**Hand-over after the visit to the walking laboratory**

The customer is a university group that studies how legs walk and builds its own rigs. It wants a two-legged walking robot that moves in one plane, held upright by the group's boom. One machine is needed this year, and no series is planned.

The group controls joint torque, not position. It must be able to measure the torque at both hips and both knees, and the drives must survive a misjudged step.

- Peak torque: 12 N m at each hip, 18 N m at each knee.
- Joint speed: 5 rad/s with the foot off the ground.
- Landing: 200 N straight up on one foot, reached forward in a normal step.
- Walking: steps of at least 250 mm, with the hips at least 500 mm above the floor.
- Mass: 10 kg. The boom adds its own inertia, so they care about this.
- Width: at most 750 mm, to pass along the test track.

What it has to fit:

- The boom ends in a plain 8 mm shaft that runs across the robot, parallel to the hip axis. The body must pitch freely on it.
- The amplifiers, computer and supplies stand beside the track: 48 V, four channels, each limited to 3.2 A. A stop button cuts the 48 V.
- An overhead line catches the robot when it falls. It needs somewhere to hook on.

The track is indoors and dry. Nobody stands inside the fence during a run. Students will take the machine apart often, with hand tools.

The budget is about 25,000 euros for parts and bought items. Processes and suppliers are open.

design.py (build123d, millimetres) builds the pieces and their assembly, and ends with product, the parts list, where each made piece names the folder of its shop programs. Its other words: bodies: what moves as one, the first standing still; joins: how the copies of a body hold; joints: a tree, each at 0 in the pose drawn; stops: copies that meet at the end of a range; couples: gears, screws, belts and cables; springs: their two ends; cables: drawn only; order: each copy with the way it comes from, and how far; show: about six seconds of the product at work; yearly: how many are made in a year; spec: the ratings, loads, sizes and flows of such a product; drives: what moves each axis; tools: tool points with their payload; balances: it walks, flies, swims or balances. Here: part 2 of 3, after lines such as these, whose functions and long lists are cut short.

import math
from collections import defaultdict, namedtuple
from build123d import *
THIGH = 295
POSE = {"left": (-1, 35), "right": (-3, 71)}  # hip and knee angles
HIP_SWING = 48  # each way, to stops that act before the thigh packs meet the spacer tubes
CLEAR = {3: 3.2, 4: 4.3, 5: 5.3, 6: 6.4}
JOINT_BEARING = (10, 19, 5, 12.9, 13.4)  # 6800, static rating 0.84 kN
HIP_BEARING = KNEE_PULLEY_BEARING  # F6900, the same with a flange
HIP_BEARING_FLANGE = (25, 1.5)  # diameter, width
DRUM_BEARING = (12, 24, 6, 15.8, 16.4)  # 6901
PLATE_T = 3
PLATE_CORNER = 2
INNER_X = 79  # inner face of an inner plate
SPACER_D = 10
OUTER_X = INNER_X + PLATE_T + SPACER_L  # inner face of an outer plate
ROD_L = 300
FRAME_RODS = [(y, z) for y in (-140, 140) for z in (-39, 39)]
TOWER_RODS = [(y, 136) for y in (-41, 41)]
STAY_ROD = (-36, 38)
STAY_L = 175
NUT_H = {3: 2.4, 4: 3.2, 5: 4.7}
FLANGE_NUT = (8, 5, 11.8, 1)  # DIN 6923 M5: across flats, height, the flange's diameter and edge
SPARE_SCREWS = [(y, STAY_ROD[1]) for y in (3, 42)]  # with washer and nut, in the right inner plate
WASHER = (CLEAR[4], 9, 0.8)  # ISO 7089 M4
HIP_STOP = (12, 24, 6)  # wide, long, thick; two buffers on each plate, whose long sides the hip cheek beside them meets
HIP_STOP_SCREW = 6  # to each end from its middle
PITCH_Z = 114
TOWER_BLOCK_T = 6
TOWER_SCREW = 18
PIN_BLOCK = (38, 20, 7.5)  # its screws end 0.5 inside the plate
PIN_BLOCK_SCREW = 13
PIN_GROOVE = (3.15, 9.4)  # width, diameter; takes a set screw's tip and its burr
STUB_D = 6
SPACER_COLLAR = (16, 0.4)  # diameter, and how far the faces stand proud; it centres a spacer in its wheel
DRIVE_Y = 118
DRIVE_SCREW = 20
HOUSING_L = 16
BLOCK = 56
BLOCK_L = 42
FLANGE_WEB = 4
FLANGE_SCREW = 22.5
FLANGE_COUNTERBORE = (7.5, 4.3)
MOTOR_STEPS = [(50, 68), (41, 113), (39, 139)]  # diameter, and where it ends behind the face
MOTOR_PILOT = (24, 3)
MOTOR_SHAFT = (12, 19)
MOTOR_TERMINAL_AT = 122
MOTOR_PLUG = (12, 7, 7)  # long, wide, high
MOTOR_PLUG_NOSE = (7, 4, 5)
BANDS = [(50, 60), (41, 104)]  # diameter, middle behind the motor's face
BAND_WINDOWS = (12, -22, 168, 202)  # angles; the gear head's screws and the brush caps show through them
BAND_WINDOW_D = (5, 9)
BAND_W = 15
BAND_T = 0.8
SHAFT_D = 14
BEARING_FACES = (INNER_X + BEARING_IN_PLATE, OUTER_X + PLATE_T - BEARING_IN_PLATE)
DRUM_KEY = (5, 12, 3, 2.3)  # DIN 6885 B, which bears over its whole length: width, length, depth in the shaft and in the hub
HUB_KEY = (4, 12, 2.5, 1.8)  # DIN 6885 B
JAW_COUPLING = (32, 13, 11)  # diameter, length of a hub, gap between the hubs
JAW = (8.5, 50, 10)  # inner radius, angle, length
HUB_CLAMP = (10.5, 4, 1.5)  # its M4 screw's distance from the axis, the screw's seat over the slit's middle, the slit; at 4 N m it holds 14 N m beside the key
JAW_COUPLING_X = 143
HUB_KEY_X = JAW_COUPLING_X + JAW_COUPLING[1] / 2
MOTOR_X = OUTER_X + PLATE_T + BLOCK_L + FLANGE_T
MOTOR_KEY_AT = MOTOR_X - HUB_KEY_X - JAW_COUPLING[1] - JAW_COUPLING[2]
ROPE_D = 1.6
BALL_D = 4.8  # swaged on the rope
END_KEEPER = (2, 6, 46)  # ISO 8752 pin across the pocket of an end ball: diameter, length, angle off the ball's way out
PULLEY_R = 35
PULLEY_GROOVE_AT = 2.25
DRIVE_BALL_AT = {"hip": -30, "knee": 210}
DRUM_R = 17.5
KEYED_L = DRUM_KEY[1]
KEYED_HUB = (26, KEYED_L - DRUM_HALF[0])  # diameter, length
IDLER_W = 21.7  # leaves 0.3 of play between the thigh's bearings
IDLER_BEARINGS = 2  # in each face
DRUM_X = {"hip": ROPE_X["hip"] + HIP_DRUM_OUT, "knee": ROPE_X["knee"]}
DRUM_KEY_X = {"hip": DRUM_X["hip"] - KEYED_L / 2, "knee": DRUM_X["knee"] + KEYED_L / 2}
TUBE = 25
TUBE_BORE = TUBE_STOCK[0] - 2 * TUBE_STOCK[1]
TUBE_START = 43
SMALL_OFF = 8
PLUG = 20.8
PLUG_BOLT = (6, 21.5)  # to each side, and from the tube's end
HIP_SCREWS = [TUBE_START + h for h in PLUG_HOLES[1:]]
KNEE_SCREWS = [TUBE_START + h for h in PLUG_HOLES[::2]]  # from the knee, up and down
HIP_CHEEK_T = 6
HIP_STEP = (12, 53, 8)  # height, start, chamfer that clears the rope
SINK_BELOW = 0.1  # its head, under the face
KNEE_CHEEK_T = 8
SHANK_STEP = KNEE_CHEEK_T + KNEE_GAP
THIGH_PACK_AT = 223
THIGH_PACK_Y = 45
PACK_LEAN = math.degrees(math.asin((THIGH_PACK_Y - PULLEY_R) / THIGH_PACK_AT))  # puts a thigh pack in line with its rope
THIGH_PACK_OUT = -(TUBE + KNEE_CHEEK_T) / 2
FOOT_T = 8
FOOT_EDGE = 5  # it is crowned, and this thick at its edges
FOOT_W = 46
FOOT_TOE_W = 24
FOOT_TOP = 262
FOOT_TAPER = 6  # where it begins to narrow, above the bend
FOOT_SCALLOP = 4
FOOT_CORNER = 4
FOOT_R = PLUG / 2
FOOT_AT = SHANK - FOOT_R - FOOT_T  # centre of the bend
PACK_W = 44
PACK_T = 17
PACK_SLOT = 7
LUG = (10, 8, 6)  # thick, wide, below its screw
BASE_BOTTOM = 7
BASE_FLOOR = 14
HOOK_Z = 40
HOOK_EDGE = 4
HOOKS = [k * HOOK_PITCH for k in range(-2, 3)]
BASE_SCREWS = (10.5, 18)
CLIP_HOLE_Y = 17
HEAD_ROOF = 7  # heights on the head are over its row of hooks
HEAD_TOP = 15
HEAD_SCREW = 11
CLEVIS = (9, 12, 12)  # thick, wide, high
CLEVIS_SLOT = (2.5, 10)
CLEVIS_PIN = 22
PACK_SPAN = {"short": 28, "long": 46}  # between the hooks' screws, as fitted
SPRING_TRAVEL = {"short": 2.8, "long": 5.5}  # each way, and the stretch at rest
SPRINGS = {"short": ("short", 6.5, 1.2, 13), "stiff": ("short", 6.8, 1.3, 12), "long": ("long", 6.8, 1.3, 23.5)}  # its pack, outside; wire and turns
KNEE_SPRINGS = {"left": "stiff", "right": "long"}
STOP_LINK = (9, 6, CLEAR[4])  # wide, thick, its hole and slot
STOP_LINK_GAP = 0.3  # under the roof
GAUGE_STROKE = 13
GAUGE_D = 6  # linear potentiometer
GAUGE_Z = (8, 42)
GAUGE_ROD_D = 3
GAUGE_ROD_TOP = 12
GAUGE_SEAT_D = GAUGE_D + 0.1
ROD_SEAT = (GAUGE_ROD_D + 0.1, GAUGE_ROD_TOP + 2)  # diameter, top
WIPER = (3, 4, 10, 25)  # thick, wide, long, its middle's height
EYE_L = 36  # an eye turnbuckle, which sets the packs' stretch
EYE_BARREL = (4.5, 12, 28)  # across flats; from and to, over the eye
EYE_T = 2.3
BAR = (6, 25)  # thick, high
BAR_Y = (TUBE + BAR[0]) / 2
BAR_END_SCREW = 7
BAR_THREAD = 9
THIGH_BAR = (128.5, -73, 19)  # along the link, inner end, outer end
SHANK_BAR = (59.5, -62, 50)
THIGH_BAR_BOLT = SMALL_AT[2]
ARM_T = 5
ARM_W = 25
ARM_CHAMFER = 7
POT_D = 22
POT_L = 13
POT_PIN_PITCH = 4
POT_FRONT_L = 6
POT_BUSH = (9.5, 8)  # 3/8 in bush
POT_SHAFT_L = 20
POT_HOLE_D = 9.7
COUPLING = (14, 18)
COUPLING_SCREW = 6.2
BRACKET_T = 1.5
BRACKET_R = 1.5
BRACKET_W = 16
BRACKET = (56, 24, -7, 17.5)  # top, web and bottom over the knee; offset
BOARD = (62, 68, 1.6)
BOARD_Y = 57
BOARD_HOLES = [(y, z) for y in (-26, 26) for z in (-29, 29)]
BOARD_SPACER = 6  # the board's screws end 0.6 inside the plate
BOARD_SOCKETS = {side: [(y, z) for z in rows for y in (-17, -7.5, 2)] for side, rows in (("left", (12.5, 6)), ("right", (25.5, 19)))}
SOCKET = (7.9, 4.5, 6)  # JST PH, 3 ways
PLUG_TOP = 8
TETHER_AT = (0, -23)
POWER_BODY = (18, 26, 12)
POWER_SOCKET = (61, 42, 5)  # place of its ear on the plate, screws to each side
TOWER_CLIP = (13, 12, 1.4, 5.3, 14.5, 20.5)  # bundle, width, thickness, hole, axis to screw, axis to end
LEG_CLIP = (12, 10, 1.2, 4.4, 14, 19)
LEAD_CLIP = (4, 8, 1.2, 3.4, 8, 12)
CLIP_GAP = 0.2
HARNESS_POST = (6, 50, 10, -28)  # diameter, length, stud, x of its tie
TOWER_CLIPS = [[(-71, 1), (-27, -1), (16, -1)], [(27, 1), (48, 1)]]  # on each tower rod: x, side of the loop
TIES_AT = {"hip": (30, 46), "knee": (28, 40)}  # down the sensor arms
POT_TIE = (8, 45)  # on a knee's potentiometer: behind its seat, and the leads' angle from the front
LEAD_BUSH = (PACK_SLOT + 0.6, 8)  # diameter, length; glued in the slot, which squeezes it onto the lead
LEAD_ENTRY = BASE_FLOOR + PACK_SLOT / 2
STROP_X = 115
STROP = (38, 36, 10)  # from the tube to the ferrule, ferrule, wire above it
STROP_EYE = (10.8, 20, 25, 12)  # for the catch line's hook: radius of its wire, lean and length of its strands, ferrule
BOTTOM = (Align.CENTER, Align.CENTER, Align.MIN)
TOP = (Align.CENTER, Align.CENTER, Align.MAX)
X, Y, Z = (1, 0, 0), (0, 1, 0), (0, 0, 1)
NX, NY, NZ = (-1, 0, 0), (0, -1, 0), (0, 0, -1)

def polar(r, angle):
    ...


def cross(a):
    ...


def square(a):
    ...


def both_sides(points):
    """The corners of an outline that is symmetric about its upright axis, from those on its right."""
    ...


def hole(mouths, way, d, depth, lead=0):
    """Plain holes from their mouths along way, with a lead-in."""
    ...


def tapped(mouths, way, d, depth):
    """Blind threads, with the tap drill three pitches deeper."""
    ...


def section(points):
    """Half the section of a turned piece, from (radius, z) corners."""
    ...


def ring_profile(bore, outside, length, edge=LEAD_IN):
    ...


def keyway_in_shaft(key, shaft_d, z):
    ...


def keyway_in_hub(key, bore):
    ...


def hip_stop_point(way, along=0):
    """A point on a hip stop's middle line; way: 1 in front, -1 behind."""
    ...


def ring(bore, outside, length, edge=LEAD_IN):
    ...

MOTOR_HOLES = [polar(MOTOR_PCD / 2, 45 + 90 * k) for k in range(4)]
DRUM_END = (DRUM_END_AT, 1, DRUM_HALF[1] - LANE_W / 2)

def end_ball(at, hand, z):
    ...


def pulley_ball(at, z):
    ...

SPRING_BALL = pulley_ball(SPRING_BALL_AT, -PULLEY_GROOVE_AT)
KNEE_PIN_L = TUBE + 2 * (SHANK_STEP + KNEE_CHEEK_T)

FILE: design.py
FOOT_LEG = FOOT_AT - FOOT_TOP
FOOT_CROWN_R = ((FOOT_W / 2) ** 2 + (FOOT_T - FOOT_EDGE) ** 2) / (2 * (FOOT_T - FOOT_EDGE))
FOOT_WAIST = (FOOT_W - FOOT_TOE_W) / 2
FOOT_SIDE_R = ((FOOT_TAPER + FOOT_R + FOOT_T) ** 2 + FOOT_WAIST**2) / (2 * FOOT_WAIST)


def foot_section():
    """Flat on the holder, crowned outside."""
    w, edge = FOOT_W / 2, FOOT_R + FOOT_EDGE
    with BuildSketch() as sketch:
        with BuildLine():
            Polyline((edge, w), (FOOT_R, w), (FOOT_R, -w), (edge, -w))
            RadiusArc((edge, w), (edge, -w), FOOT_CROWN_R)
        make_face()
    return sketch.sketch


def foot_side():
    """It narrows to the toe, and its top is hollowed."""
    w, toe, low = FOOT_W / 2, FOOT_TOE_W / 2, -FOOT_R - FOOT_T
    with BuildSketch(Plane.YZ) as sketch:
        with BuildLine():
            for k in (1, -1):
                Line((k * w, FOOT_LEG), (k * w, FOOT_TAPER))
                RadiusArc((k * w, FOOT_TAPER), (k * toe, low), k * FOOT_SIDE_R)
            Polyline((toe, low), (0, low - 1), (-toe, low))
            ThreePointArc((w, FOOT_LEG), (0, FOOT_LEG - FOOT_SCALLOP), (-w, FOOT_LEG))
        make_face()
        fillet(sketch.vertices().group_by(Axis.Y)[-1], FOOT_CORNER)
    return sketch.sketch


def make_foot():
    """A U of gum rubber, moulded to its shape; it is glued on the holder's tongue"""
    with BuildPart() as foot:
        revolve(foot_section(), Axis.Y, 180)
        extrude(foot.faces().filter_by(Axis.Z), FOOT_LEG, dir=Z)
        extrude(foot_side(), FOOT_W, both=True, mode=Mode.INTERSECT)
    return foot.part


def bar_thread(end):
    return BAR_THREAD if abs(end) > TUBE else BAR_THREAD / 2


def cross_bar(sizes, bolt_off, bolt_at):
    """x runs outward from the leg's plane; each end is tapped, and the inner one takes a sensor arm."""
    at, inner, outer = sizes
    with BuildPart() as bar:
        with Locations(((inner + outer) / 2, 0)):
            Box(outer - inner, BAR[1], BAR[0])
        hole([(x, at - bolt_at, BAR[0] / 2) for x, _ in cross(bolt_off)], NZ, CLEAR[3], BAR[0])
        for end, way in ((inner, X), (outer, NX)):
            tapped([(end, y, 0) for y, _ in cross(BAR_END_SCREW)], way, 3, bar_thread(end))
    return bar.part


def make_thigh_bar():
    return cross_bar(THIGH_BAR, SMALL_OFF, THIGH_BAR_BOLT)


def make_shank_bar():
    return cross_bar(SHANK_BAR, PLUG_BOLT[0], TUBE_START + PLUG_BOLT[1])


def arm_outline(bar_at):
    """It leans from the joint's axis to the cross bar."""
    w, c, foot = ARM_W / 2, ARM_CHAMFER, bar_at + BAR[1] / 2
    with BuildSketch() as sketch:
        Polygon((BAR_Y - w, -foot), (BAR_Y + w, -foot), (BAR_Y + w, -bar_at), (w, 0), (w, w - c), (w - c, w), (c - w, w), (-w, w - c), (-w, 0), (BAR_Y - w, -bar_at), align=None)
        fillet(sketch.vertices().group_by(Axis.Y)[0], PLATE_CORNER)
    return sketch.sketch


def arm_holes(bar_at):
    return [(0, 0, POT_HOLE_D)] + [(BAR_Y, z - bar_at, CLEAR[3]) for z, _ in cross(BAR_END_SCREW)]


def sensor_arm(bar_at):
    with BuildPart() as arm:
        extrude(arm_outline(bar_at), ARM_T / 2, both=True)
        for x, y, d in arm_holes(bar_at):
            hole([(x, y, -ARM_T / 2)], Z, d, ARM_T)
    return arm.part


def make_hip_sensor_arm():
    return sensor_arm(THIGH_BAR[0])


def make_knee_sensor_arm():
    return sensor_arm(SHANK_BAR[0])


def make_knee_bracket():
    """A Z that reaches from the thigh over the shank's cheek to the knee's axis."""
    (top, web, bottom, offset), t = BRACKET, BRACKET_T
    with BuildPart() as bracket:
        with BuildSketch(Plane.ZY):
            Polygon((0, top), (0, web - t), (offset - t, web - t), (offset - t, bottom), (offset, bottom), (offset, web), (t, web), (t, top), align=None)
            corners = lambda *points: [v for v in vertices() if (round(v.X, 2), round(v.Y, 2)) in points]
            fillet(corners((t, web), (offset - t, web - t)), BRACKET_R)
            fillet(corners((0, web - t), (offset, web)), BRACKET_R + t)
        extrude(amount=BRACKET_W / 2, both=True)
        hole([(0, KNEE_SCREWS[0], 0)], Z, CLEAR[4], t)
        hole([(0, 0, offset)], NZ, CLEAR[3], t)
    return bracket.part


BASE_TOP = HOOK_Z + HOOK_EDGE


def make_pack_base():
    """The springs hook on its row of screws; the linear potentiometer stands in its slot."""
    with BuildPart() as base:
        with Locations((0, 0, BASE_BOTTOM)):
            Box(PACK_T, PACK_W, BASE_TOP - BASE_BOTTOM, align=BOTTOM)
            Box(LUG[0], LUG[1], BASE_BOTTOM + LUG[2], align=TOP)
        with Locations((0, 0, BASE_FLOOR)):
            Box(PACK_SLOT, PACK_W, BASE_TOP, align=BOTTOM, mode=Mode.SUBTRACT)
        hole([(0, 0, BASE_FLOOR)], NZ, GAUGE_SEAT_D, BASE_FLOOR - GAUGE_Z[0])
        hole([(PACK_T / 2, y, HOOK_Z) for y in HOOKS], NX, 4, PACK_T)
        hole([(PACK_T / 2, 0, z) for z in BASE_SCREWS] + [(PACK_T / 2, CLIP_HOLE_Y, BASE_SCREWS[1])], NX, 3, PACK_T)
        hole([(0, LUG[1] / 2, 0)], NY, CLEAR[5], LUG[1])
    return base.part


def make_pack_head():
    """The rope pulls at its clevis, and the springs pull back."""
    with BuildPart() as head:
        with Locations((0, 0, HEAD_TOP)):
            Box(PACK_T, PACK_W, HEAD_TOP + HOOK_EDGE, align=TOP)
            Box(*CLEVIS, align=BOTTOM)
        with Locations((0, 0, HEAD_ROOF)):
            Box(PACK_SLOT, PACK_W, HEAD_TOP, align=TOP, mode=Mode.SUBTRACT)
        with Locations((0, 0, HEAD_TOP + CLEVIS[2])):
            Box(CLEVIS[0], *CLEVIS_SLOT, align=TOP, mode=Mode.SUBTRACT)
        hole([(0, 0, HEAD_ROOF)], Z, ROD_SEAT[0], ROD_SEAT[1] - HEAD_ROOF)
        hole([(PACK_T / 2, y, 0) for y in HOOKS], NX, 4, PACK_T)
        hole([(PACK_T / 2, 0, HEAD_SCREW)], NX, 3, PACK_T)
        hole([(0, -CLEVIS[1] / 2, CLEVIS_PIN)], Y, CLEAR[3], CLEVIS[1] / 2)
        hole([(0, CLEVIS[1] / 2, CLEVIS_PIN)], NY, 3, CLEVIS[1] / 2)
    return head.part


def stop_link_shapes(kind):
    """Outline and slot. The link hangs on a hook screw at the origin, square under the head's roof; its slot ends the head's travel."""
    span, (width, _, bore) = PACK_SPAN[kind], STOP_LINK
    reach = SPRING_TRAVEL[kind] - (bore - 4) / 2
    with BuildSketch() as outline:
        SlotCenterPoint((0, -(span + reach) / 2), (0, 0), width)
        Rectangle(width, HEAD_ROOF - STOP_LINK_GAP, align=(Align.CENTER, Align.MIN))
    with BuildSketch() as slot:
        SlotCenterPoint((0, -span), (0, reach - span), bore)
    return outline.sketch, slot.sketch


def stop_link(kind):
    (outline, slot), (_, t, bore) = stop_link_shapes(kind), STOP_LINK
    with BuildPart() as link:
        extrude(outline, t, dir=Z)
        extrude(slot, t, dir=Z, mode=Mode.SUBTRACT)
        hole([(0, 0, 0)], Z, bore, t)
    return link.part


def make_short_stop_link():
    return stop_link("short")


def make_long_stop_link():
    return stop_link("long")


def make_sensor_board():
    """The 5 V reference and the buffers of the twelve potentiometers"""
    with BuildPart() as board:
        with BuildSketch():
            RectangleRounded(BOARD[0], BOARD[1], PLATE_CORNER)
            with Locations(*BOARD_HOLES):
                Circle(CLEAR[3] / 2, mode=Mode.SUBTRACT)
        extrude(amount=BOARD[2])
    return board.part


# ---------------------------------------------------------------- bought parts

HEADS = {  # diameter, height, key
    "ISO4762": {3: (5.5, 3, 2.5), 4: (7, 4, 3), 5: (8.5, 5, 4), 6: (10, 6, 5)},
    "ISO7380": {3: (5.7, 1.65, 2), 4: (7.6, 2.2, 2.5), 5: (9.5, 2.75, 3)},
    "ISO7045": {4: (8, 3.1, 0)},
    "ISO10642": {4: (8.96, 2.48, 2.5)},
    "ISO4026": {3: (3, 0, 1.5), 4: (4, 0, 2)},
}


def make_screw(standard, d, length):
    (head_d, head_h, key), r, tip = HEADS[standard][d], d / 2, 0.12 * d
    top = 0 if standard in ("ISO10642", "ISO4026") else head_h
    with BuildPart() as screw:
        revolve(section([(0, -length), (r - tip, -length), (r, tip - length), (r, 0), (0, 0)]), Axis.Z)
        if standard == "ISO10642":
            Cone(r, head_d / 2, head_h, align=TOP)
        elif standard == "ISO4762":
            revolve(section([(0, 0), (head_d / 2, 0), (head_d / 2, 0.9 * top), (head_d / 2 - 0.1 * top, top), (0, top)]), Axis.Z)
        elif top:
            rim, flat = (0.15 if key else 0.42) * top, 0.21 * head_d
            with BuildSketch(Plane.XZ):
                with BuildLine():
                    Polyline((flat, top), (0, top), (0, 0), (head_d / 2, 0), (head_d / 2, rim))
                    RadiusArc((head_d / 2, rim), (flat, top), -0.55 * head_d)
                make_face()
            revolve(axis=Axis.Z)
        with BuildSketch(Plane.XY.offset(top)):
            if key:
                RegularPolygon(key / 2, 6, major_radius=False)
            else:
                Rectangle(d, 1)
                Rectangle(1, d)
        extrude(amount=-0.4 * d, mode=Mode.SUBTRACT)
    return screw.part


def make_nut(d, flats, height):
    with BuildPart() as nut:
        with BuildSketch():
            RegularPolygon(flats / 2, 6, major_radius=False)
        extrude(amount=height)
        e = 0.12 * height
        revolve(section([(d / 2, 0), (flats / 2, 0), (0.6 * flats, e), (0.6 * flats, height - e), (flats / 2, height), (d / 2, height)]), Axis.Z, mode=Mode.INTERSECT)
    return nut.part


def make_flange_nut():
    flats, height, d, edge = FLANGE_NUT
    with BuildPart() as nut:
        add(make_nut(5, flats, height))
        revolve(section([(2.5, 0), (d / 2, 0), (d / 2, edge), (flats / 2, 2 * edge), (2.5, 2 * edge)]), Axis.Z)
    return nut.part


def make_rod(length):
    with BuildPart() as rod:
        Cylinder(2.5, length, align=TOP)
        chamfer(rod.edges().filter_by(GeomType.CIRCLE), 0.6)
    return rod.part


def make_inner_ring(bearing):
    return ring(bearing[0], bearing[3], bearing[2], 0.1)


def make_outer_ring(bearing):
    return ring(bearing[4], bearing[1], bearing[2], 0.2)


def make_flanged_ring():
    (d, width), top = HIP_BEARING_FLANGE, HIP_BEARING[2]
    with BuildPart() as part:
        add(make_outer_ring(HIP_BEARING))
        revolve(Pos(Z=top - width) * section(ring_profile(HIP_BEARING[4], d, width, 0.2)), Axis.Z)
    return part.part


def make_whole_bearing(bearing):
    return ring(*bearing[:3], 0.2)


def make_key(key):
    with BuildPart() as part:
        Box(key[1], key[0], key[0], align=BOTTOM)
        chamfer(part.edges().filter_by(Axis.X), 0.2)
    return part.part


def make_keeper(keeper):
    """A slotted spring pin, as it sits in its hole."""
    d, length, _ = keeper
    with BuildPart() as pin:
        Cylinder(d / 2, length)
        chamfer(pin.edges().filter_by(GeomType.CIRCLE), 0.1 * d)
        Cylinder(0.3 * d, length, mode=Mode.SUBTRACT)
        Box(d, 0.12 * d, length, align=(Align.MIN, Align.CENTER, Align.CENTER), mode=Mode.SUBTRACT)
    return pin.part


def jaws(count):
    inner, angle, _ = JAW
    with BuildSketch() as sketch:
        for k in range(count):
            Polygon((0, 0), *(polar(JAW_COUPLING[0], 90 + 360 * k / count + a) for a, _ in cross(angle / 2)), align=None)
        Circle(JAW_COUPLING[0] / 2, mode=Mode.INTERSECT)
        Circle(inner, mode=Mode.SUBTRACT)
    return sketch.sketch


def make_jaw_hub():
    """Keyed, and slit opposite the key, where a screw clamps it on the shaft."""
    (d, length, _), (off, seat_at, slit) = JAW_COUPLING, HUB_CLAMP
    with BuildPart() as hub:
        revolve(section([(MOTOR_SHAFT[0] / 2, 0), (d / 2, 0), (d / 2, length), (MOTOR_SHAFT[0] / 2, length)]), Axis.Z)
        extrude(Pos(Z=length) * jaws(2), JAW[2], dir=Z)
        extrude(keyway_in_hub(HUB_KEY, MOTOR_SHAFT[0]), length, dir=Z, mode=Mode.SUBTRACT)
        Box(d, slit, length, align=(Align.MAX, Align.CENTER, Align.MIN), mode=Mode.SUBTRACT)
        hole([(-off, seat_at, length / 2)], Y, FLANGE_COUNTERBORE[0], d / 2)
        hole([(-off, 0, length / 2)], Y, CLEAR[4], d / 2)
        hole([(-off, 0, length / 2)], NY, 4, d / 2)
    return hub.part


def make_jaw_spider():
    """Its lobes are squeezed between the jaws, and its pips keep it off the hubs' faces."""
    d, _, gap = JAW_COUPLING
    with BuildPart() as spider:
        Cylinder(d / 2, 2 * JAW[2] - gap)
        with PolarLocations(0.4 * d, 4, 45):
            Cylinder(1.5, gap)
        Cylinder(MOTOR_SHAFT[0] / 2 + 0.5, gap, mode=Mode.SUBTRACT)
        with BuildSketch():
            add(jaws(4))
        extrude(amount=gap, both=True, mode=Mode.SUBTRACT)
    return spider.part


MOTOR_SOCKET_TOP = MOTOR_STEPS[1][0] / 2


def plug_nose(play=0):
    """One corner is cut off, as a key."""
    x, y = (v / 2 + play for v in MOTOR_PLUG_NOSE[:2])
    with BuildSketch() as sketch:
        Polygon((-x, -y), (x, -y), (x, 0), (x - y, y), (-x, y), align=None)
    return sketch.sketch


def make_motor_plug():
    with BuildPart() as plug:
        Box(*MOTOR_PLUG, align=BOTTOM)
        chamfer(plug.edges().group_by(Axis.Z)[-1], 1)
        extrude(plug_nose(), MOTOR_PLUG_NOSE[2], dir=NZ)
    return plug.part


def make_gearmotor():
    """Gear head with its sunk screws, motor with its brush caps, and end cap; the face is at z = 0 and the shaft points up."""
    (d1, z1), (d2, z2), (d3, z3) = MOTOR_STEPS
    bore, pilot = MOTOR_SHAFT[0] / 2 + 0.02, MOTOR_PILOT[0] / 2
    with BuildPart() as case:
        revolve(section([(0, -z3), (d3 / 2, -z3), (d3 / 2, -z2), (d2 / 2, -z2), (d2 / 2, -z1), (d1 / 2, -z1), (d1 / 2, 0), (pilot, 0), (pilot, MOTOR_PILOT[1]), (bore, MOTOR_PILOT[1]),
                         (bore, -10), (bore + 3, -10), (bore + 3, -14.1), (0, -14.1)]), Axis.Z)
        fillet(case.edges().group_by(Axis.Z)[0], 2)
        hole([(*p, 0) for p in MOTOR_HOLES], NZ, 4, 8)
        for (d, at), window in zip(BANDS, BAND_WINDOW_D):
            with BuildSketch(*(Plane(origin=(*polar(d / 2, a), -at), x_dir=Z, z_dir=(*polar(1, a), 0)) for a in BAND_WINDOWS)):
                Circle(window / 2 - 0.1)
                Circle(window / 2 - 0.5, mode=Mode.SUBTRACT)
                if d == d1:
                    RegularPolygon(1, 6, major_radius=False)
                else:
                    Rectangle(window - 3, 1)
            extrude(amount=-1.5, mode=Mode.SUBTRACT)
        socket = Plane(origin=(0, MOTOR_SOCKET_TOP, -MOTOR_TERMINAL_AT), x_dir=Z, z_dir=Y)
        with Locations(socket):
            Box(*MOTOR_PLUG, align=TOP)
        extrude(socket * plug_nose(0.05), MOTOR_PLUG_NOSE[2], dir=NY, mode=Mode.SUBTRACT)
    return case.part


def make_gearmotor_shaft():
    r = MOTOR_SHAFT[0] / 2
    with BuildPart() as shaft:
        revolve(section([(0, -14.05), (r + 2.9, -14.05), (r + 2.9, -10.05), (r, -10.05), (r, MOTOR_SHAFT[1] - 0.5), (r - 0.5, MOTOR_SHAFT[1]), (0, MOTOR_SHAFT[1])]), Axis.Z)
        extrude(keyway_in_shaft(HUB_KEY, MOTOR_SHAFT[0], MOTOR_KEY_AT), r, dir=X, mode=Mode.SUBTRACT)
    return shaft.part


def make_band_clamp(d, window):
    """A band with two windows in each side, and its worm housing below."""
    with BuildPart() as band:
        Cylinder(d / 2 + BAND_T, BAND_W)
        with Locations((0, -d / 2 - 2.5)):
            Cylinder(3.5, 16, rotation=(0, 90, 0))
        Cylinder(d / 2, BAND_W, mode=Mode.SUBTRACT)
        for angle in BAND_WINDOWS:
            hole([(0, 0, 0)], (*polar(1, angle), 0), window, d / 2 + BAND_T + 0.1)
    return band.part


def make_rope_loop(r1, r2, distance, wraps, turnbuckle=None):
    """A rope round two wheels, the second along x."""
    lean = math.degrees(math.asin((r1 - r2) / distance))
    a, b = polar(r1, 90 - lean), polar(r2, 90 - lean)
    with BuildPart() as rope:
        with BuildLine() as path:
            strand = Line(a, (distance + b[0], b[1]))
            ThreePointArc((distance + b[0], b[1]), (distance + r2, 0), (distance + b[0], -b[1]))
            Line((distance + b[0], -b[1]), (a[0], -a[1]))
            ThreePointArc((a[0], -a[1]), (-r1, 0), a)
        with BuildSketch(path.wire() ^ 0):
            Circle(ROPE_D / 2)
        sweep(path=path.wire())
        low, high = DRUM_R - ROPE_D / 2 - 0.02, DRUM_R + ROPE_D / 2 + 0.1
        half = [(low, 1.5 * ROPE_D), (high - 0.5, 1.5 * ROPE_D), (high, 1.5 * ROPE_D - 0.5)]
        for x in wraps:
            revolve(section([(x + r, z) for r, z in half + [(r, -z) for r, z in reversed(half)]]), Axis((x, 0, 0), Z))
        if turnbuckle:
            with Locations(Plane(origin=strand @ (1 - turnbuckle[2] / distance), z_dir=strand % 0)):
                Cylinder(turnbuckle[0] / 2, turnbuckle[1])
    return rope.part


def make_rope_ball():
    with BuildPart() as ball:
        Sphere(BALL_D / 2)
        Cylinder(ROPE_D / 2 + 0.1, BALL_D, mode=Mode.SUBTRACT)
    return ball.part


def make_rope_eye():
    """An eye, a barrel with right and left threads, its lock nut, and the stud that is swaged on the rope."""
    flats, low, high = EYE_BARREL
    with BuildPart() as eye:
        Cylinder(3.5, EYE_T, rotation=(90, 0, 0))
        Box(3, EYE_T, 6, align=BOTTOM)
        with Locations((0, 0, 6)):
            Cylinder(1.5, EYE_L - 6, align=BOTTOM)
        for z, length in ((low, high - low), (high + 0.3, NUT_H[3])):
            with BuildSketch(Plane.XY.offset(z)):
                RegularPolygon(flats / 2, 6, major_radius=False)
            extrude(amount=length)
        hole([(0, EYE_T / 2, 0)], NY, 3.1, EYE_T)
    return eye.part


def make_spring(name):
    kind, d, w, turns = SPRINGS[name]
    span, out, flanks = PACK_SPAN[kind], d / 2, 2 * math.ceil(turns)
    eye, top = span / 2 + 2 - out + w, span / 2 - HOOK_EDGE - 0.3
    ribs = [(out - w / 8 * (1 - k % 2), top * (2 * k / flanks - 1)) for k in range(flanks + 1)]
    with BuildPart() as spring:
        revolve(section([(out - w, -top), *ribs, (out - w, top)]), Axis.Z)
        for k in (1, -1):
            with BuildSketch(Plane.XZ):
                with Locations((0, k * eye)):
                    Circle(out)
                with Locations((out - 0.55 * w, k * (eye + top - w) / 2)):
                    Rectangle(0.7 * w, eye - top + w)
                with Locations((0, k * eye)):
                    Circle(out - w, mode=Mode.SUBTRACT)
            extrude(amount=w / 2, both=True)
    return spring.part


def make_gauge():
    """The case of a linear potentiometer, in which its wiper runs between two stops."""
    with BuildPart() as case:
        with Locations((0, 0, GAUGE_Z[0])):
            Cylinder(GAUGE_D / 2, GAUGE_Z[1] - GAUGE_Z[0], align=BOTTOM)
        with Locations((0, 0, WIPER[3])):
            Box(WIPER[0] + 0.1, WIPER[1] + 0.1, WIPER[2] + GAUGE_STROKE, mode=Mode.SUBTRACT)
        hole([(0, 0, WIPER[3])], Z, GAUGE_ROD_D + 0.06, GAUGE_Z[1])
    return case.part


def make_gauge_rod(kind):
    with BuildPart() as rod:
        with Locations((0, 0, WIPER[3])):
            Box(*WIPER[:3])
        with Locations((0, 0, WIPER[3] + WIPER[2] / 2)):
            Cylinder(GAUGE_ROD_D / 2 - 0.01, HOOK_Z + PACK_SPAN[kind] + GAUGE_ROD_TOP - WIPER[3] - WIPER[2] / 2, align=BOTTOM)
    return rod.part


def make_pot_front():
    """The metal front and bush of a potentiometer; it seats on z = 0."""
    with BuildPart() as front:
        Cylinder(POT_D / 2, POT_FRONT_L, align=TOP)
        Cylinder(POT_BUSH[0] / 2, POT_BUSH[1], align=BOTTOM)
        hole([(0, 0, POT_BUSH[1])], NZ, STUB_D + 0.05, POT_BUSH[1] + POT_FRONT_L)
        hole([(0, 0, -POT_FRONT_L)], Z, 10, 2.1)
    return front.part


def make_pot_case():
    with BuildPart() as case:
        with Locations((0, 0, -POT_FRONT_L)):
            Cylinder(POT_D / 2, POT_L - POT_FRONT_L, align=TOP)
        fillet(case.edges().group_by(Axis.Z)[0], 1)
        with Locations(*((k * POT_PIN_PITCH, 0, -POT_L) for k in (-1, 0, 1))):
            Cylinder(0.8, 2, align=TOP)
    return case.part

def make_pot_shaft():
    with BuildPart() as shaft:
        with Locations((0, 0, 0.05 - POT_FRONT_L)):
            Cylinder(STUB_D / 2, POT_SHAFT_L + POT_FRONT_L - 0.05, align=BOTTOM)
            Cylinder(4.9, 2, align=BOTTOM)
    return shaft.part


def make_coupling():
    """Two hubs, each with a set screw, and a flexure between them."""
    size, length = COUPLING
    with BuildPart() as coupling:
        Box(size, size, length)
        chamfer(coupling.edges().filter_by(Axis.Z), 1.5)
        with BuildSketch(*(Plane.XY.offset(z) for z, _ in cross(length / 6))):
            Rectangle(size, size)
            Circle(size / 3, mode=Mode.SUBTRACT)
        extrude(amount=0.5, both=True, mode=Mode.SUBTRACT)
        Cylinder(STUB_D / 2, length, mode=Mode.SUBTRACT)
        hole([(0, 0, z) for z, _ in cross(COUPLING_SCREW)], NY, 3, size / 2)
    return coupling.part


def clip_grip(clip):
    return 2 * clip[2] + CLIP_GAP


def make_p_clip(clip):
    d, width, t, screw, screw_x, end = clip
    r, b = d / 2 + t / 2, 1 + t / 2
    low, up = r + t / 2, 1.5 * t + CLIP_GAP
    fall = math.degrees(math.asin((low - up - b) / (r + b)))
    bend_x = polar(r + b, fall)[0]
    with BuildPart() as band:
        with BuildLine(Plane.XZ) as path:
            Line((end, t / 2), (0, t / 2))
            CenterArc((0, low), r, -90, -270 - fall)
            CenterArc((bend_x, up + b), b, 180 - fall, 90 + fall)
            Line((bend_x, up), (end, up))
        with BuildSketch(Plane(origin=(end, 0, t / 2), x_dir=Y, z_dir=NX)):
            Rectangle(width, t)
        sweep(path=path.line)
        hole([(screw_x, 0, 0)], Z, screw, clip_grip(clip))
        fillet(band.edges().filter_by(Axis.Z).group_by(Axis.X)[-1], 0.4 * width)
    return band.part


def make_arm_tie():
    """Pulled tight round a sensor arm and the lead on its inner face."""
    with BuildPart() as tie:
        with BuildSketch():
            with BuildLine():
                Polyline((0, -ARM_W / 2), (ARM_T, -ARM_W / 2), (ARM_T, ARM_W / 2), (0, ARM_W / 2), (-5, 2), (-5, -2), close=True)
            inside = make_face()
            offset(amount=1)
            add(inside, mode=Mode.SUBTRACT)
            with Locations((ARM_T / 2, -ARM_W / 2 - 2.5)):
                Rectangle(5, 4)
        extrude(amount=1.8, both=True)
    return tie.part


def make_shank_tie():
    """Threaded through two small holes in the tube's wall, and pulled tight over the leads."""
    w = SMALL_OFF - 0.5
    with BuildPart() as tie:
        with BuildSketch():
            with BuildLine():
                Polyline(*both_sides([(w, TUBE_BORE / 2), (w, TUBE / 2), (2, TUBE / 2 + 6)]), close=True)
            inside = make_face()
            offset(amount=1)
            add(inside, mode=Mode.SUBTRACT)
        extrude(amount=1.25, both=True)
    return tie.part


def make_round_tie(d, width, reach):
    """A tie pulled tight round a rod or case, and round the leads beside it, which are so wide and reach so far along y."""
    with BuildSketch() as inside:
        Circle(d / 2)
        Polygon(*both_sides([polar(d / 2, 60 * (d > 4 * width)), (width / 2, min(reach - 1, 0.6 * d)), (width / 2, reach)]), align=None)
    with BuildPart() as tie:
        with BuildSketch():
            add(inside.sketch)
            offset(amount=1)
            with Locations((0, -d / 2 - 2.5)):
                Rectangle(5, 4)
            add(inside.sketch, mode=Mode.SUBTRACT)
        extrude(amount=1.8, both=True)
    return tie.part


def make_harness_post():
    d, length, stud, _ = HARNESS_POST
    with BuildPart() as post:
        Cylinder(d / 2, length, align=BOTTOM)
        Cylinder(1.5, stud, align=TOP)
        with BuildSketch(Plane.XY.offset(length)):
            RegularPolygon(1.25, 6, major_radius=False)
        extrude(amount=-3, mode=Mode.SUBTRACT)
    return post.part


def make_board_socket(sizes):
    with BuildPart() as socket:
        Box(*sizes, align=BOTTOM)
        with Locations((0, 0, 2)):
            Box(sizes[0] - 1.2, sizes[1] - 1.2, sizes[2], align=BOTTOM, mode=Mode.SUBTRACT)
        with Locations((0, -sizes[1] / 2, 2)):
            Box(2, 2, sizes[2], align=BOTTOM, mode=Mode.SUBTRACT)
    return socket.part


def make_board_plug():
    """Its rib keys it in the socket."""
    with BuildPart() as plug:
        with Locations((0, 0, 2)):
            Box(SOCKET[0] - 1.3, SOCKET[1] - 1.3, PLUG_TOP - 2, align=BOTTOM)
        with Locations((0, 1 - SOCKET[1] / 2, 2)):
            Box(1.9, 2, SOCKET[2] - 2, align=BOTTOM)
    return plug.part


def make_power_socket():
    """Eight ways for the four motors; it stands above its ear, and the tether's plug comes from the top."""
    w, h, t = POWER_BODY
    with BuildPart() as socket:
        with Locations((0, 2)):
            Box(w, 14, 3, align=BOTTOM)
        with Locations((0, 8.5 + h / 2)):
            Box(w, h, t, align=BOTTOM)
        hole([(x, 8.5 + h, z) for x in (-6, -2, 2, 6) for z in (3.5, 8.5)], NY, 3, 10)
        hole([(*p, 0) for p in cross(POWER_SOCKET[2])], Z, CLEAR[3], 3)
    return socket.part


def make_strop():
    """A wire loop round a spacer tube, and over it an eye for the catch line's hook; a ferrule closes each."""
    (rise, ferrule, tail), (eye_r, lean, strand, neck) = STROP, STROP_EYE
    along, across = polar(1, lean)
    top = rise + ferrule + tail
    eye_z = top + neck - 2 + strand * along + eye_r * across
    with BuildPart() as strop:
        for z, r, start, turn, length in ((0, (SPACER_D + ROPE_D) / 2, 6, -192, rise + 2), (eye_z, eye_r, 180 + lean, -180 - 2 * lean, strand)):
            with BuildLine(Plane.YZ) as path:
                loop = CenterArc((0, z), r, start, turn)
                Line(loop @ 0, loop @ 0 - (loop % 0) * length)
                Line(loop @ 1, loop @ 1 + (loop % 1) * length)
            with BuildSketch(path.wire() ^ 0):
                Circle(ROPE_D / 2)
            sweep(path=path.wire())
        with Locations((0, 0, rise)):
            Cylinder(3.5, ferrule, align=BOTTOM)
            Cylinder(ROPE_D / 2, ferrule + tail + 4, align=BOTTOM)
        with Locations((0, 0, top)):
            Cylinder(3.5, neck, align=BOTTOM)
    return strop.part


# ---------------------------------------------------------------- layout


def toe_drop(angle):
    """How far the foot's lowest point lies under the knee, with the shank at this angle."""
    c, s = polar(1, abs(angle))
    drops = []
    for y in range(FOOT_W // 2 + 1):
        crown = FOOT_R + FOOT_T - FOOT_CROWN_R + math.sqrt(FOOT_CROWN_R**2 - y**2)
        side = math.sqrt(FOOT_SIDE_R**2 - (FOOT_SIDE_R - FOOT_W / 2 + y) ** 2) - FOOT_TAPER
        drops.append((FOOT_AT + min(crown, side)) * c + y * s)
    return max(drops)


HIP_Z = polar(THIGH, POSE["left"][0])[0] + toe_drop(sum(POSE["left"]))
KNEE_PACKS = {name: SPRINGS[spring][0] for name, spring in KNEE_SPRINGS.items()}
WIND_UP = {kind: math.degrees(travel / PULLEY_R) for kind, travel in SPRING_TRAVEL.items()}

PLACES, BODIES, SCREWS = defaultdict(list), defaultdict(list), {}
JOINS, JOINTS, COUPLES, STOPS, SPRUNG, DRIVES, CABLES, TOOLS, ORDER = ([] for _ in range(9))


class Frame:
    """Axes in which copies are placed. On the left side they are mirrored, so that x points outward on both."""

    def __init__(self, location, side, body):
        self.location, self.side, self.body = location, side, body

    def way(self, v):
        return tuple((Location((0, 0, 0), self.location.orientation) * Pos(self.side * v[0], v[1], v[2])).position)

    def point(self, p):
        return tuple((self.location * Pos(self.side * p[0], p[1], p[2])).position)

    def moved(self, p=(0, 0, 0), pitch=0, yaw=0, body=None):
        return Frame(self.location * Pos(self.side * p[0], p[1], p[2]) * Rot(pitch, 0, self.side * yaw), self.side, body or self.body)

    def put(self, piece, at, x=None, y=None, z=None, body=None):
        """Places a copy by one or two of its axes, and gives its name."""
        x, y, z = (v and Vector(self.way(v)) for v in (x, y, z))
        z = x.cross(y) if z is None else z
        x = y.cross(z) if x is None and y is not None else x
        PLACES[piece].append(Plane(origin=self.point(at), x_dir=x, z_dir=z).location)
        name = f"{piece}-{len(PLACES[piece])}"
        BODIES[body or self.body].append(name)
        return name

    def fit(self, steps, copies, way, travel):
        steps.append({"put": [copies] if isinstance(copies, str) else list(copies), "from": self.way(way), "travel": travel})
        return copies

    def group(self, steps, name, own_steps, way, travel):
        steps.append({"group": name, "steps": own_steps})
        self.fit(steps, "@" + name, way, travel)

    def screws(self, steps, standard, d, length, points, way, body=None, travel=None):
        kind = {"ISO4762": "Cap", "ISO7380": "Button", "ISO7045": "Hook", "ISO10642": "Countersunk", "ISO4026": "Set"}[standard]
        piece = f"{kind} screw M{d}x{length}"
        SCREWS[piece] = (standard, d, length)
        return self.fit(steps, [self.put(piece, p, z=way, body=body) for p in points], way, travel or length + 5)

    def nuts(self, steps, d, points, way, travel, body=None):
        return self.fit(steps, [self.put(f"Nut M{d}", p, z=way, body=body) for p in points], way, travel)

    def tie(self, steps, piece, at, onto, **axes):
        copy = self.put(piece, at, **axes)
        steps.append({"put": [copy], "in_place": "tied"})
        JOINS.append([copy, onto, "tie"])

    def bearing(self, steps, kind, floor, way, housing, inner_body, outer_body=None):
        """A bearing pressed into its housing, down to the floor of the seat."""
        rings = [self.put(f"{kind} bearing {part} ring", floor, z=way, body=body) for part, body in (("inner", inner_body), ("outer", outer_body))]
        JOINS.append([rings[1], housing, "press"])
        return self.fit(steps, rings, way, 12)


def first(copy):
    return [{"put": [copy]}]


def hinge(name, on, moves, frame, at=(0, 0, 0), **more):
    JOINTS.append({"name": name, "type": "hinge", "on": on, "moves": moves, "at": frame.point(at), "axis": X, **more})


def cable(d, finish, *points):
    """Points are (frame, place) or (frame, place, direction); without a direction it runs from the last toward the next."""
    places = [Vector(p[0].point(p[1])) for p in points]
    ways = [p[0].way(p[2]) if len(p) > 2 else places[min(k + 1, len(points) - 1)] - places[max(k - 1, 0)] for k, p in enumerate(points)]
    CABLES.append({"d": d, "finish": finish, "through": [[p[0].body, tuple(at), tuple(Vector(w).normalized())] for p, at, w in zip(points, places, ways)]})


SIDES = {"left": -1, "right": 1}
BODY = {name: Frame(Pos(0, 0, HIP_Z), side, "body") for name, side in SIDES.items()}
BODIES["body"] = []
MIDDLE = BODY["right"]
INNER_BACK = INNER_X + PLATE_T
OUTER_BACK = OUTER_X + PLATE_T
DRUMS = {"hip": (-DRIVE_Y, 1), "knee": (DRIVE_Y, -1)}  # y, and the way along x that the clamp's hub points
PACK_CLIP = (-PACK_T / 2, -CLIP_HOLE_Y - LEG_CLIP[4], BASE_SCREWS[1])
POST_AT = (BOARD_Y + BOARD_HOLES[1][0], BOARD_HOLES[1][1])
LEAD_CLIP_AT = (OUTER_X, POWER_SOCKET[0] - POWER_SOCKET[2], POWER_SOCKET[1] - LEAD_CLIP[4])
NAMED = {}


def thigh_lug(t, way):
    """The frame of a thigh pack's lug screw; way: 1 in front, -1 behind."""
    return t.moved((THIGH_PACK_OUT, way * THIGH_PACK_Y, -THIGH_PACK_AT), way * PACK_LEAN)


def hook_ball(steps, wheel, body, ball, face):
    """Before the wheel goes on its shaft, a rope's ball is put into its pocket from the rim, and a pin is driven in from one face to keep it there."""
    piece, number = wheel.rsplit("-", 1)
    f, out = Frame(PLACES[piece][int(number) - 1], 1, body), tuple(ball.out)
    JOINS.append([f.fit(steps, f.put("Rope ball", tuple(ball.centre), x=out, y=Z), out, ball.reach + BALL_D), wheel, "linked"])
    keeper = f.put("End keeper" if ball.keeper == END_KEEPER else "Pulley keeper", tuple(ball.keeper_at), x=tuple(ball.keeper_at - ball.centre), z=Z)
    JOINS.append([f.fit(steps, keeper, (0, 0, face), IDLER_W), wheel, "press"])


def plate_side(name, outer):
    """A plate with its tower block or guide and its pin block on the face that looks away from the leg, and two hip stops on the other."""
    b = BODY[name]
    near, far, away, toward = (OUTER_X, OUTER_BACK, X, NX) if outer else (INNER_BACK, INNER_X, NX, X)
    low = min(near, far) if b.side > 0 else max(near, far)
    steps = first(b.put("Outer plate" if outer else "Inner plate", (low, 0, 0), x=Y, y=Z))
    across = Y if outer else Z
    block = b.put("Tower block" if outer else "Tower guide", (far, 0, PITCH_Z), x=across, z=toward)
    if outer:
        own = first(block)
        JOINS.append([b.fit(own, b.put("Pitch bearing", (far, 0, PITCH_Z), z=away), toward, 10), block, "press"])
        b.group(steps, f"{block} with bearing", own, away, 10)
    else:
        b.fit(steps, block, away, 10)
    holes = [(a * across[1], PITCH_Z + a * across[2]) for a, _ in cross(TOWER_SCREW)]
    b.screws(steps, "ISO7380", 4, 10 if outer else 14, [(far + away[0] * TOWER_BLOCK_T, *p) for p in holes], away)
    if not outer:
        b.nuts(steps, 4, [(near, *p) for p in holes], toward, 10)
    b.fit(steps, b.put("Pin block", (far, 0, 0), y=Z, z=toward), away, 10)
    b.screws(steps, "ISO4762", 3, 10, [(far + away[0] * PIN_BLOCK[2], y, 0) for y, _ in cross(PIN_BLOCK_SCREW)], away)
    for way in (-1, 1):
        NAMED[name, "hip stop", outer, way] = b.fit(steps, b.put("Hip stop", (near, *hip_stop_point(way)), y=(0, *polar(1, way * HIP_SWING - 90)), z=toward), toward, 10)
        b.screws(steps, "ISO7380", 4, 10, [(near + toward[0] * HIP_STOP[2], *hip_stop_point(way, a)) for a, _ in cross(HIP_STOP_SCREW)], toward)
    return steps


def inner_side(name):
    b, steps = BODY[name], plate_side(name, False)
    for joint, (y, _) in DRUMS.items():
        housing = b.put("Bearing housing", (INNER_X, y, 0), x=Y, z=X)
        own = first(housing)
        b.bearing(own, "Drum", (BEARING_FACES[0] - DRUM_BEARING[2], y, 0), X, housing, f"{name} {joint} drum")
        b.group(steps, f"{housing} with bearing", own, NX, 10)
        b.screws(steps, "ISO7380", 4, 25, [(INNER_BACK, y + a, 0) for a, _ in cross(DRIVE_SCREW)], X)
        b.nuts(steps, 4, [(INNER_X - HOUSING_L, y + a, 0) for a, _ in cross(DRIVE_SCREW)], NX, 10)
    if name == "left":
        holes, under = [(BOARD_Y + y, z) for y, z in BOARD_HOLES], INNER_X - BOARD_SPACER
        b.fit(steps, [b.put("Board spacer", (INNER_X, *p), z=NX) for p in holes], NX, 10)
        board = b.put("Sensor board", (under, BOARD_Y, 0), x=Y, y=Z)
        own, sockets = first(board), [("Tether socket", TETHER_AT), *(("Sensor socket", p) for places in BOARD_SOCKETS.values() for p in places)]
        for piece, (y, z) in sockets:
            NAMED["socket", y, z] = b.fit(own, b.put(piece, (under - BOARD[2], BOARD_Y + y, z), x=Y, y=Z), NX, 10)
            JOINS.append([NAMED["socket", y, z], board, "solder"])
        b.group(steps, "sensor board", own, NX, 10)
        b.screws(steps, "ISO7380", 3, 10, [(under - BOARD[2], *p) for p in holes if p != POST_AT], NX)
        NAMED["post"] = b.fit(steps, b.put("Harness post", (under - BOARD[2], *POST_AT), z=NX), NX, 15)
    else:
        b.screws(steps, "ISO7380", 4, 10, [(INNER_BACK, *p) for p in SPARE_SCREWS], X)
        b.fit(steps, [b.put("Washer M4", (INNER_X, *p), z=NX) for p in SPARE_SCREWS], NX, 10)
        b.nuts(steps, 4, [(INNER_X - WASHER[2], *p) for p in SPARE_SCREWS], NX, 10)
    return steps


def drive_unit(name, joint):
    """Block, drum shaft, jaw coupling, flange and gearmotor."""
    turning = f"{name} {joint} drum"
    b = BODY[name].moved((0, DRUMS[joint][0], 0))
    d, flank = b.moved(body=turning), (0, b.side, 0)
    (_, hub_l, gap), hub_key, (off, seat_at, _) = JAW_COUPLING, MOTOR_SHAFT[0] / 2 - HUB_KEY[2], HUB_CLAMP
    block = b.put("Motor block", (OUTER_BACK, 0, 0), y=Z, z=X)
    steps = first(block)
    b.bearing(steps, "Drum", (BEARING_FACES[1] + DRUM_BEARING[2], 0, 0), NX, block, turning)
    NAMED[name, joint, "shaft"] = d.fit(steps, d.put("Drum shaft", (0, 0, 0), x=flank, z=X), NX, 30)
    steps.append({"put": [d.put("Hub key", (HUB_KEY_X, b.side * hub_key, 0), x=X, z=flank)], "path": [d.way((0, 5 * b.side, 0)), d.way((BLOCK_L, 0, 0))]})
    hub = d.fit(steps, d.put("Jaw hub", (JAW_COUPLING_X, 0, 0), x=flank, z=X), X, BLOCK_L)
    d.screws(steps, "ISO4762", 4, 12, [(HUB_KEY_X, -b.side * off, seat_at)], Z, travel=BLOCK / 2 + 12)
    JOINS.append([hub, NAMED[name, joint, "shaft"], "clamp"])
    spider = d.fit(steps, d.put("Jaw spider", (JAW_COUPLING_X + hub_l + gap / 2, 0, 0), x=Z, z=X), X, 30)
    JOINS.append([spider, hub, "press"])
    motor = b.put(f"{joint.capitalize()} gearmotor", (MOTOR_X, 0, 0), y=Z, z=NX)
    shaft = d.put(f"{joint.capitalize()} gearmotor shaft", (MOTOR_X, 0, 0), x=Z, z=NX)
    own = [{"put": [motor, shaft]}]
    for kind, (_, at) in zip(("Large", "Small"), BANDS):
        JOINS.append([b.fit(own, b.put(f"{kind} band clamp", (MOTOR_X + at, 0, 0), y=Z, z=NX), X, 95), motor, "clamp"])
    b.fit(own, b.put("Motor flange", (OUTER_BACK + BLOCK_L, 0, 0), y=Z, z=NX), NX, 30)
    b.screws(own, "ISO10642", 4, 10, [(MOTOR_X - FLANGE_WEB + SINK_BELOW, *p) for p in MOTOR_HOLES], NX)
    own.append({"put": [d.put("Hub key", (MOTOR_X - MOTOR_KEY_AT, 0, hub_key), x=X, z=Z)], "path": [d.way((0, 0, 5)), d.way((-20, 0, 0))]})
    hub = d.put("Jaw hub", (JAW_COUPLING_X + 2 * hub_l + gap, 0, 0), x=Z, z=NX)
    hub_steps = first(hub)
    d.screws(hub_steps, "ISO4762", 4, 12, [(MOTOR_X - MOTOR_KEY_AT, b.side * seat_at, -off)], flank, travel=25)
    d.group(own, f"{hub} with screw", hub_steps, NX, 20)
    JOINS.extend([[spider, hub, "press"], [hub, shaft, "clamp"]])
    b.group(steps, f"{name} {joint} motor", own, X, 30)
    b.screws(steps, "ISO4762", 4, 12, [(MOTOR_X - FLANGE_COUNTERBORE[1], *p) for p in square(FLANGE_SCREW)], X)
    hinge(turning, "body", turning, b, (DRUM_X[joint], 0, 0))
    NAMED[name, joint, "motor"] = [motor, shaft]
    return steps


def drum_halves(steps, name, joint):
    """Each with its rope's end pinned in, they slide on from the shaft's free end, the outboard one first."""
    y, way = DRUMS[joint]
    d = BODY[name].moved((DRUM_X[joint], y, 0), body=f"{name} {joint} drum")
    flank, clamp_steps, keyed_steps = (0, d.side, 0), [], []
    clamp, drum = d.put("Drum clamp", (0, 0, 0), y=Z, z=(way, 0, 0)), d.put("Drum", (0, 0, 0), x=flank, z=(-way, 0, 0))
    d.fit(keyed_steps, d.put("Drum key", (DRUM_KEY_X[joint] - DRUM_X[joint], d.side * (SHAFT_D / 2 - DRUM_KEY[2]), 0), x=X, z=flank), flank, 10)
    for half, half_steps in ((clamp, clamp_steps), (drum, keyed_steps)):
        own = first(half)
        hook_ball(own, half, d.body, end_ball(*DRUM_END), -1)
        d.group(half_steps, f"{half} with ball", own, NX, 60)
    d.screws(keyed_steps, "ISO4026", 3, 6, [(-way * (KEYED_L - KEYED_HUB[1] / 2), 0, -way * (SHAFT_D / 2 + 6))], (0, 0, -way))
    steps += clamp_steps + keyed_steps if way > 0 else keyed_steps + clamp_steps
    NAMED[name, joint, "drum"] = drum, clamp, d


def outer_side(name):
    b, steps = BODY[name], plate_side(name, True)
    for joint, (y, _) in DRUMS.items():
        b.group(steps, f"{name} {joint} drive", drive_unit(name, joint), X, 80)
        b.screws(steps, "ISO4762", 5, 10, [(OUTER_X, y + a, 0) for a, _ in cross(DRIVE_SCREW)], NX)
        drum_halves(steps, name, joint)
    if name == "left":
        y, z, off = POWER_SOCKET
        b.fit(steps, b.put("Motor socket", (OUTER_BACK, y, z), y=Z, z=X), X, 10)
        b.screws(steps, "ISO7380", 3, 6, [(OUTER_BACK + 3, y + a, z) for a, _ in cross(off)], X)
    else:
        x, y, z = LEAD_CLIP_AT
        b.fit(steps, b.put("Lead clip", LEAD_CLIP_AT, x=Z, z=NX), NX, 10)
        b.screws(steps, "ISO7380", 3, 6, [(x - clip_grip(LEAD_CLIP), y, z + LEAD_CLIP[4])], NX)
    return steps


def frame():
    """The two inner plates, on their rods."""
    m = MIDDLE
    ORDER.append({"group": "left inner side", "steps": inner_side("left")})
    ORDER.append({"put": ["@left inner side"]})
    rods = [(p, ROD_L, "Tie rod", ()) for p in FRAME_RODS] + [(p, ROD_L, "Tie rod", c) for p, c in zip(TOWER_RODS, TOWER_CLIPS)] + [(STAY_ROD, STAY_L, "Stay rod", ())]
    for (y, z), length, piece, clips in rods:
        rod = NAMED[y, z] = m.put(piece, (length / 2, y, z), z=X)
        own, grip, nut = first(rod), clip_grip(TOWER_CLIP), "Flange nut M5" if piece == "Tie rod" else "Nut M5"
        m.fit(own, m.put(nut, (-INNER_X, y, z), z=X), X, length)
        for x, loop in clips:
            if x - grip > FLANGE_NUT[1] + 1 - INNER_X:
                m.nuts(own, 5, [(x - grip - NUT_H[5], y, z)], X, length)
            clip = m.fit(own, m.put("Tower clip", (x - grip * (loop > 0), y, z - TOWER_CLIP[4]), x=Z, z=(loop, 0, 0)), X, length)
            JOINS.append([clip, rod, "clamp"])
            m.nuts(own, 5, [(x, y, z)], X, length)
        m.fit(own, m.put(nut, (INNER_X, y, z), z=NX), X, length)
        m.group(ORDER, f"{rod} with nuts", own, X, 80)
    m.group(ORDER, "right inner side", inner_side("right"), X, 100)
    for b in BODY.values():
        b.nuts(ORDER, 5, [(INNER_BACK, *STAY_ROD)], X, 10)


def close_side(name):
    """The outer plate with its drives goes on over the hip pin."""
    b, k = BODY[name], -1 if name == "left" else -2
    tubes = b.fit(ORDER, [b.put("Spacer tube", (INNER_BACK, *p), z=X) for p in FRAME_RODS + TOWER_RODS], X, 75)
    y, z = TOWER_RODS[k]
    strop = b.fit(ORDER, b.put("Strop", (STROP_X, y, z), x=X, z=Z), X, 45)
    JOINS.append([strop, tubes[k], "tie"])
    b.group(ORDER, f"{name} outer side", outer_side(name), X, 90)
    b.fit(ORDER, [b.put("Flange nut M5", (OUTER_BACK, *p), z=X) for p in FRAME_RODS + TOWER_RODS], X, 20)


def pack(steps, f, name, spring, sense, way, lead_side):
    """A spring pack on the frame of its lug screw. Its head slides as the pulley winds up; sense is the way that the pulley turns to lift it."""
    kind, _, wire, _ = SPRINGS[spring]
    span, travel = PACK_SPAN[kind], SPRING_TRAVEL[kind]
    h = f.moved((0, 0, HOOK_Z + span), body=name)
    base = f.put("Pack base", (0, 0, 0), y=Y, z=Z)
    own = first(base)
    long = "Long linear" if kind == "long" else "Linear"
    f.fit(own, [f.put(f"{long} potentiometer", (0, 0, 0), y=Y, z=Z), f.put(f"{long} potentiometer rod", (0, 0, 0), y=Y, z=Z, body=name)], Z, 40)
    for k in (1, -1):
        f.screws(own, "ISO4026", 3, 5, [(k * (GAUGE_D / 2 + 5), 0, BASE_SCREWS[0])], (k, 0, 0))
    mouth = (0, lead_side, 0)
    JOINS.append([f.fit(own, f.put("Lead bush", (0, lead_side * (PACK_W / 2 - LEAD_BUSH[1]), LEAD_ENTRY), z=mouth), mouth, 12), base, "glue"])
    links = h.fit(own, [h.put(f"{kind.capitalize()} stop link", (-f.side * STOP_LINK[1] / 2, y, 0), x=Y, y=Z) for y in HOOKS[1::2]], Z, 25)
    h.fit(own, h.put("Pack head", (0, 0, 0), y=Y, z=Z), Z, 20)
    h.screws(own, "ISO4026", 3, 5, [(GAUGE_ROD_D / 2 + 5, 0, HEAD_SCREW)], X, travel=10)
    face, rows = (PACK_T + wire) / 2, ((h, 0), (f, HOOK_Z))

    def springs(x, places, side):
        copies = [f.put(f"{spring.capitalize()} spring", (x, y, HOOK_Z + span / 2), y=X, z=Z) for y in places]
        SPRUNG.extend({"copy": c, "from": [f.body, f.point((x, y, HOOK_Z))], "to": [name, h.point((x, y, 0))]} for c, y in zip(copies, places))
        f.fit(own, copies, side, 12)

    for y in HOOKS[::4]:
        springs(0, [y], (0, math.copysign(1, y), 0))
    for k in (1, -1):
        springs(k * face, HOOKS, (k, 0, 0))
        x = k * (face + wire / 2)
        for g, z in rows:
            g.screws(own, "ISO7045", 4, 6, [(x, y, z) for y in ([0] if k > 0 else HOOKS)], (k, 0, 0))
        if k > 0:
            _, pins = (g.screws(own, "ISO7045", 4, 12, [(x, y, z) for y in HOOKS if y], X) for g, z in rows)
    f.group(steps, name, own, way, 30)
    spring_joint = name.rsplit(" ", 2)[0] + " wind-up"
    JOINTS.append({"name": name, "type": "slide", "on": f.body, "moves": name, "at": h.point((0, 0, 0)), "axis": f.way(Z), "range": [-travel, travel]})
    STOPS.extend({"joint": name, "at": k * travel, "between": [links[0], pins[1]]} for k in (-1, 1))
    COUPLES.append({"follows": name, "drive": spring_joint, "ratio": sense * math.radians(PULLEY_R), "cable": True})
    return h


def spring_rope(steps, pulley, out, heads):
    """The rope over the top of a joint pulley, from one pack to the other. Its eyes are pinned with the packs slack; their turnbuckles then stretch the springs."""
    for h in heads:
        eye = h.fit(steps, h.put("Rope eye", (0, 0, CLEVIS_PIN), y=Y, z=Z), Z, 15)
        JOINS.append([eye, *h.screws(steps, "ISO7380", 3, 12, [(0, -CLEVIS[1] / 2, CLEVIS_PIN)], NY), "linked"])
    end = (0, 0, CLEVIS_PIN + EYE_L)
    arc = [(pulley, (out, *polar(PULLEY_R, a)), (0, *polar(1, a + 90))) for a in range(0, 181, 30)]
    cable(ROPE_D, "stainless steel", (heads[0], end, Z), *arc, (heads[1], end, NZ))


def pulley_balls(f, joint, way):
    """The balls of the spring rope and of the drive rope, in the pocket that suits this side."""
    return [SPRING_BALL, pulley_ball(90 + way * f.side * (DRIVE_BALL_AT[joint] - 90), PULLEY_GROOVE_AT)]


def rope_wheel(steps, f, piece, sizes, balls, drive_face, inner_body, way):
    """A pulley or idler with its bearings and its ropes' balls, slid onto its pin from way; drive_face looks along the wheel's own z."""
    _, width, _, _, bearing, shoulder = sizes
    wheel = f.put(piece, (0, 0, 0), y=Z, z=(drive_face, 0, 0))
    own, inside = first(wheel), shoulder / 2
    for k in (-drive_face, drive_face):
        if k == drive_face:
            f.fit(own, f.put("Idler spacer" if piece == "Idler" else "Pulley spacer", (k * (SPACER_COLLAR[1] - inside), 0, 0), z=(k, 0, 0), body=inner_body), (k, 0, 0), width)
        for row in range(IDLER_BEARINGS if piece == "Idler" else 1):
            f.bearing(own, "Joint" if bearing == JOINT_BEARING else piece, (k * (inside + row * bearing[2]), 0, 0), (k, 0, 0), wheel, inner_body)
    for ball in balls:
        hook_ball(own, wheel, f.body, ball, math.copysign(1, ball.centre.Z))
    f.group(steps, f.body, own, way, 60)
    return wheel


def dowels(steps, f, way, places):
    f.fit(steps, [f.put("Yoke dowel", (way * PLUG / 2, 0, -a), z=(way, 0, 0)) for a in places], (way, 0, 0), 8)


def thigh_side(steps, f, piece, way, thickness, bearing, inner_body):
    """A cheek with its bearing, onto its dowels."""
    side, face = (way, 0, 0), TUBE / 2 + thickness
    cheek = f.put(piece, (way * face, 0, 0), y=Z, z=side)
    own = first(cheek)
    f.bearing(own, bearing, (way * (face - (HIP_BEARING if bearing == "Hip" else JOINT_BEARING)[2]), 0, 0), side, cheek, inner_body)
    f.group(steps, f"{cheek} with bearing", own, side, 25)
    return cheek


def hip_side(steps, t, way):
    piece, thickness, screw = ("Outer hip cheek", HIP_CHEEK_T, 16) if way > 0 else ("Inner hip cheek", HIP_CHEEK_T + HIP_STEP[0], 30)
    dowels(steps, t, way, HIP_SCREWS)
    cheek = thigh_side(steps, t, piece, way, thickness, "Hip", "body")
    t.screws(steps, "ISO10642", 4, screw, [(way * (TUBE / 2 + thickness - SINK_BELOW), 0, -a) for a in HIP_SCREWS], (way, 0, 0))
    return cheek


def shank_side(steps, s, way):
    side = (way, 0, 0)
    dowels(steps, s, way, KNEE_SCREWS)
    cheek = s.fit(steps, s.put("Shank cheek", (way * (TUBE / 2 + SHANK_STEP), 0, 0), y=Z, z=(-way, 0, 0)), side, 20)
    s.screws(steps, "ISO7380", 4, 25, [(way * KNEE_PIN_L / 2, 0, -a) for a in KNEE_SCREWS], side)
    if way > 0:
        s.fit(steps, s.put("Knee pin", (-KNEE_PIN_L / 2, 0, 0), z=X), X, KNEE_PIN_L + 5)
    s.screws(steps, "ISO4026", 3, 6, [(way * (KNEE_PIN_L - KNEE_CHEEK_T) / 2, 0, PIN_GROOVE[1] / 2 + 6)], Z, travel=10)
    return cheek


def sensor(steps, f, joint, bar_sizes, coupling_out, other, clip_at=None):
    """A sensor arm on the end of a cross bar, with its potentiometer and coupling."""
    at, end, _ = bar_sizes
    back = end - ARM_T
    arm = f.put(f"{joint.capitalize()} sensor arm", (end - ARM_T / 2, 0, 0), x=Y, y=Z)
    own = first(arm)
    unit = [f.put(p, (back, 0, 0), y=Z, z=X, body=b) for p, b in (("Potentiometer front", None), ("Potentiometer case", None), ("Potentiometer shaft", other.body))]
    f.fit(own, unit, NX, 30)
    f.fit(own, f.put("Potentiometer nut", (end, 0, 0), z=X), X, 20)
    c = other.moved((coupling_out, 0, 0))
    c.fit(own, c.put("Coupling", (0, 0, 0), y=Z, z=X), X, 15)
    c.screws(own, "ISO4026", 3, 4, [(-COUPLING_SCREW, 0, -STUB_D / 2 - 4)], NZ)
    f.group(steps, f"{arm} with potentiometer", own, NX, 20)
    for z, _ in cross(BAR_END_SCREW):
        clipped = z == clip_at
        if clipped:
            f.fit(steps, f.put("Leg clip", (back, BAR_Y - LEG_CLIP[4], z - at), x=Y, z=NX), NX, 10)
        f.screws(steps, "ISO7380", 3, 14 if clipped else 12, [(back - clipped * clip_grip(LEG_CLIP), BAR_Y, z - at)], NX)
    c.screws(steps, "ISO4026", 3, 4, [(COUPLING_SCREW, 0, -STUB_D / 2 - 4)], NZ, travel=20)
    along = f.moved((back, 0, 0), math.degrees(math.atan(BAR_Y / at)))
    for place in TIES_AT[joint]:
        along.tie(steps, "Arm tie", (0, 0, -place), arm, x=X, y=Y)
    if joint == "knee":
        f.tie(steps, "Potentiometer tie", (back - POT_TIE[0], 0, 0), unit[1], y=(0, *polar(1, POT_TIE[1])), z=X)


def bar(steps, f, piece, sizes, off, bolt_at):
    f.fit(steps, f.put(piece, (0, BAR_Y, -sizes[0]), x=X, y=Z), Y, 10)
    f.screws(steps, "ISO7380", 3, 35, [(x, BAR_Y + BAR[0] / 2, -bolt_at) for x, _ in cross(off)], Y)
    f.nuts(steps, 3, [(x, -TUBE / 2, -bolt_at) for x, _ in cross(off)], NY, 8)
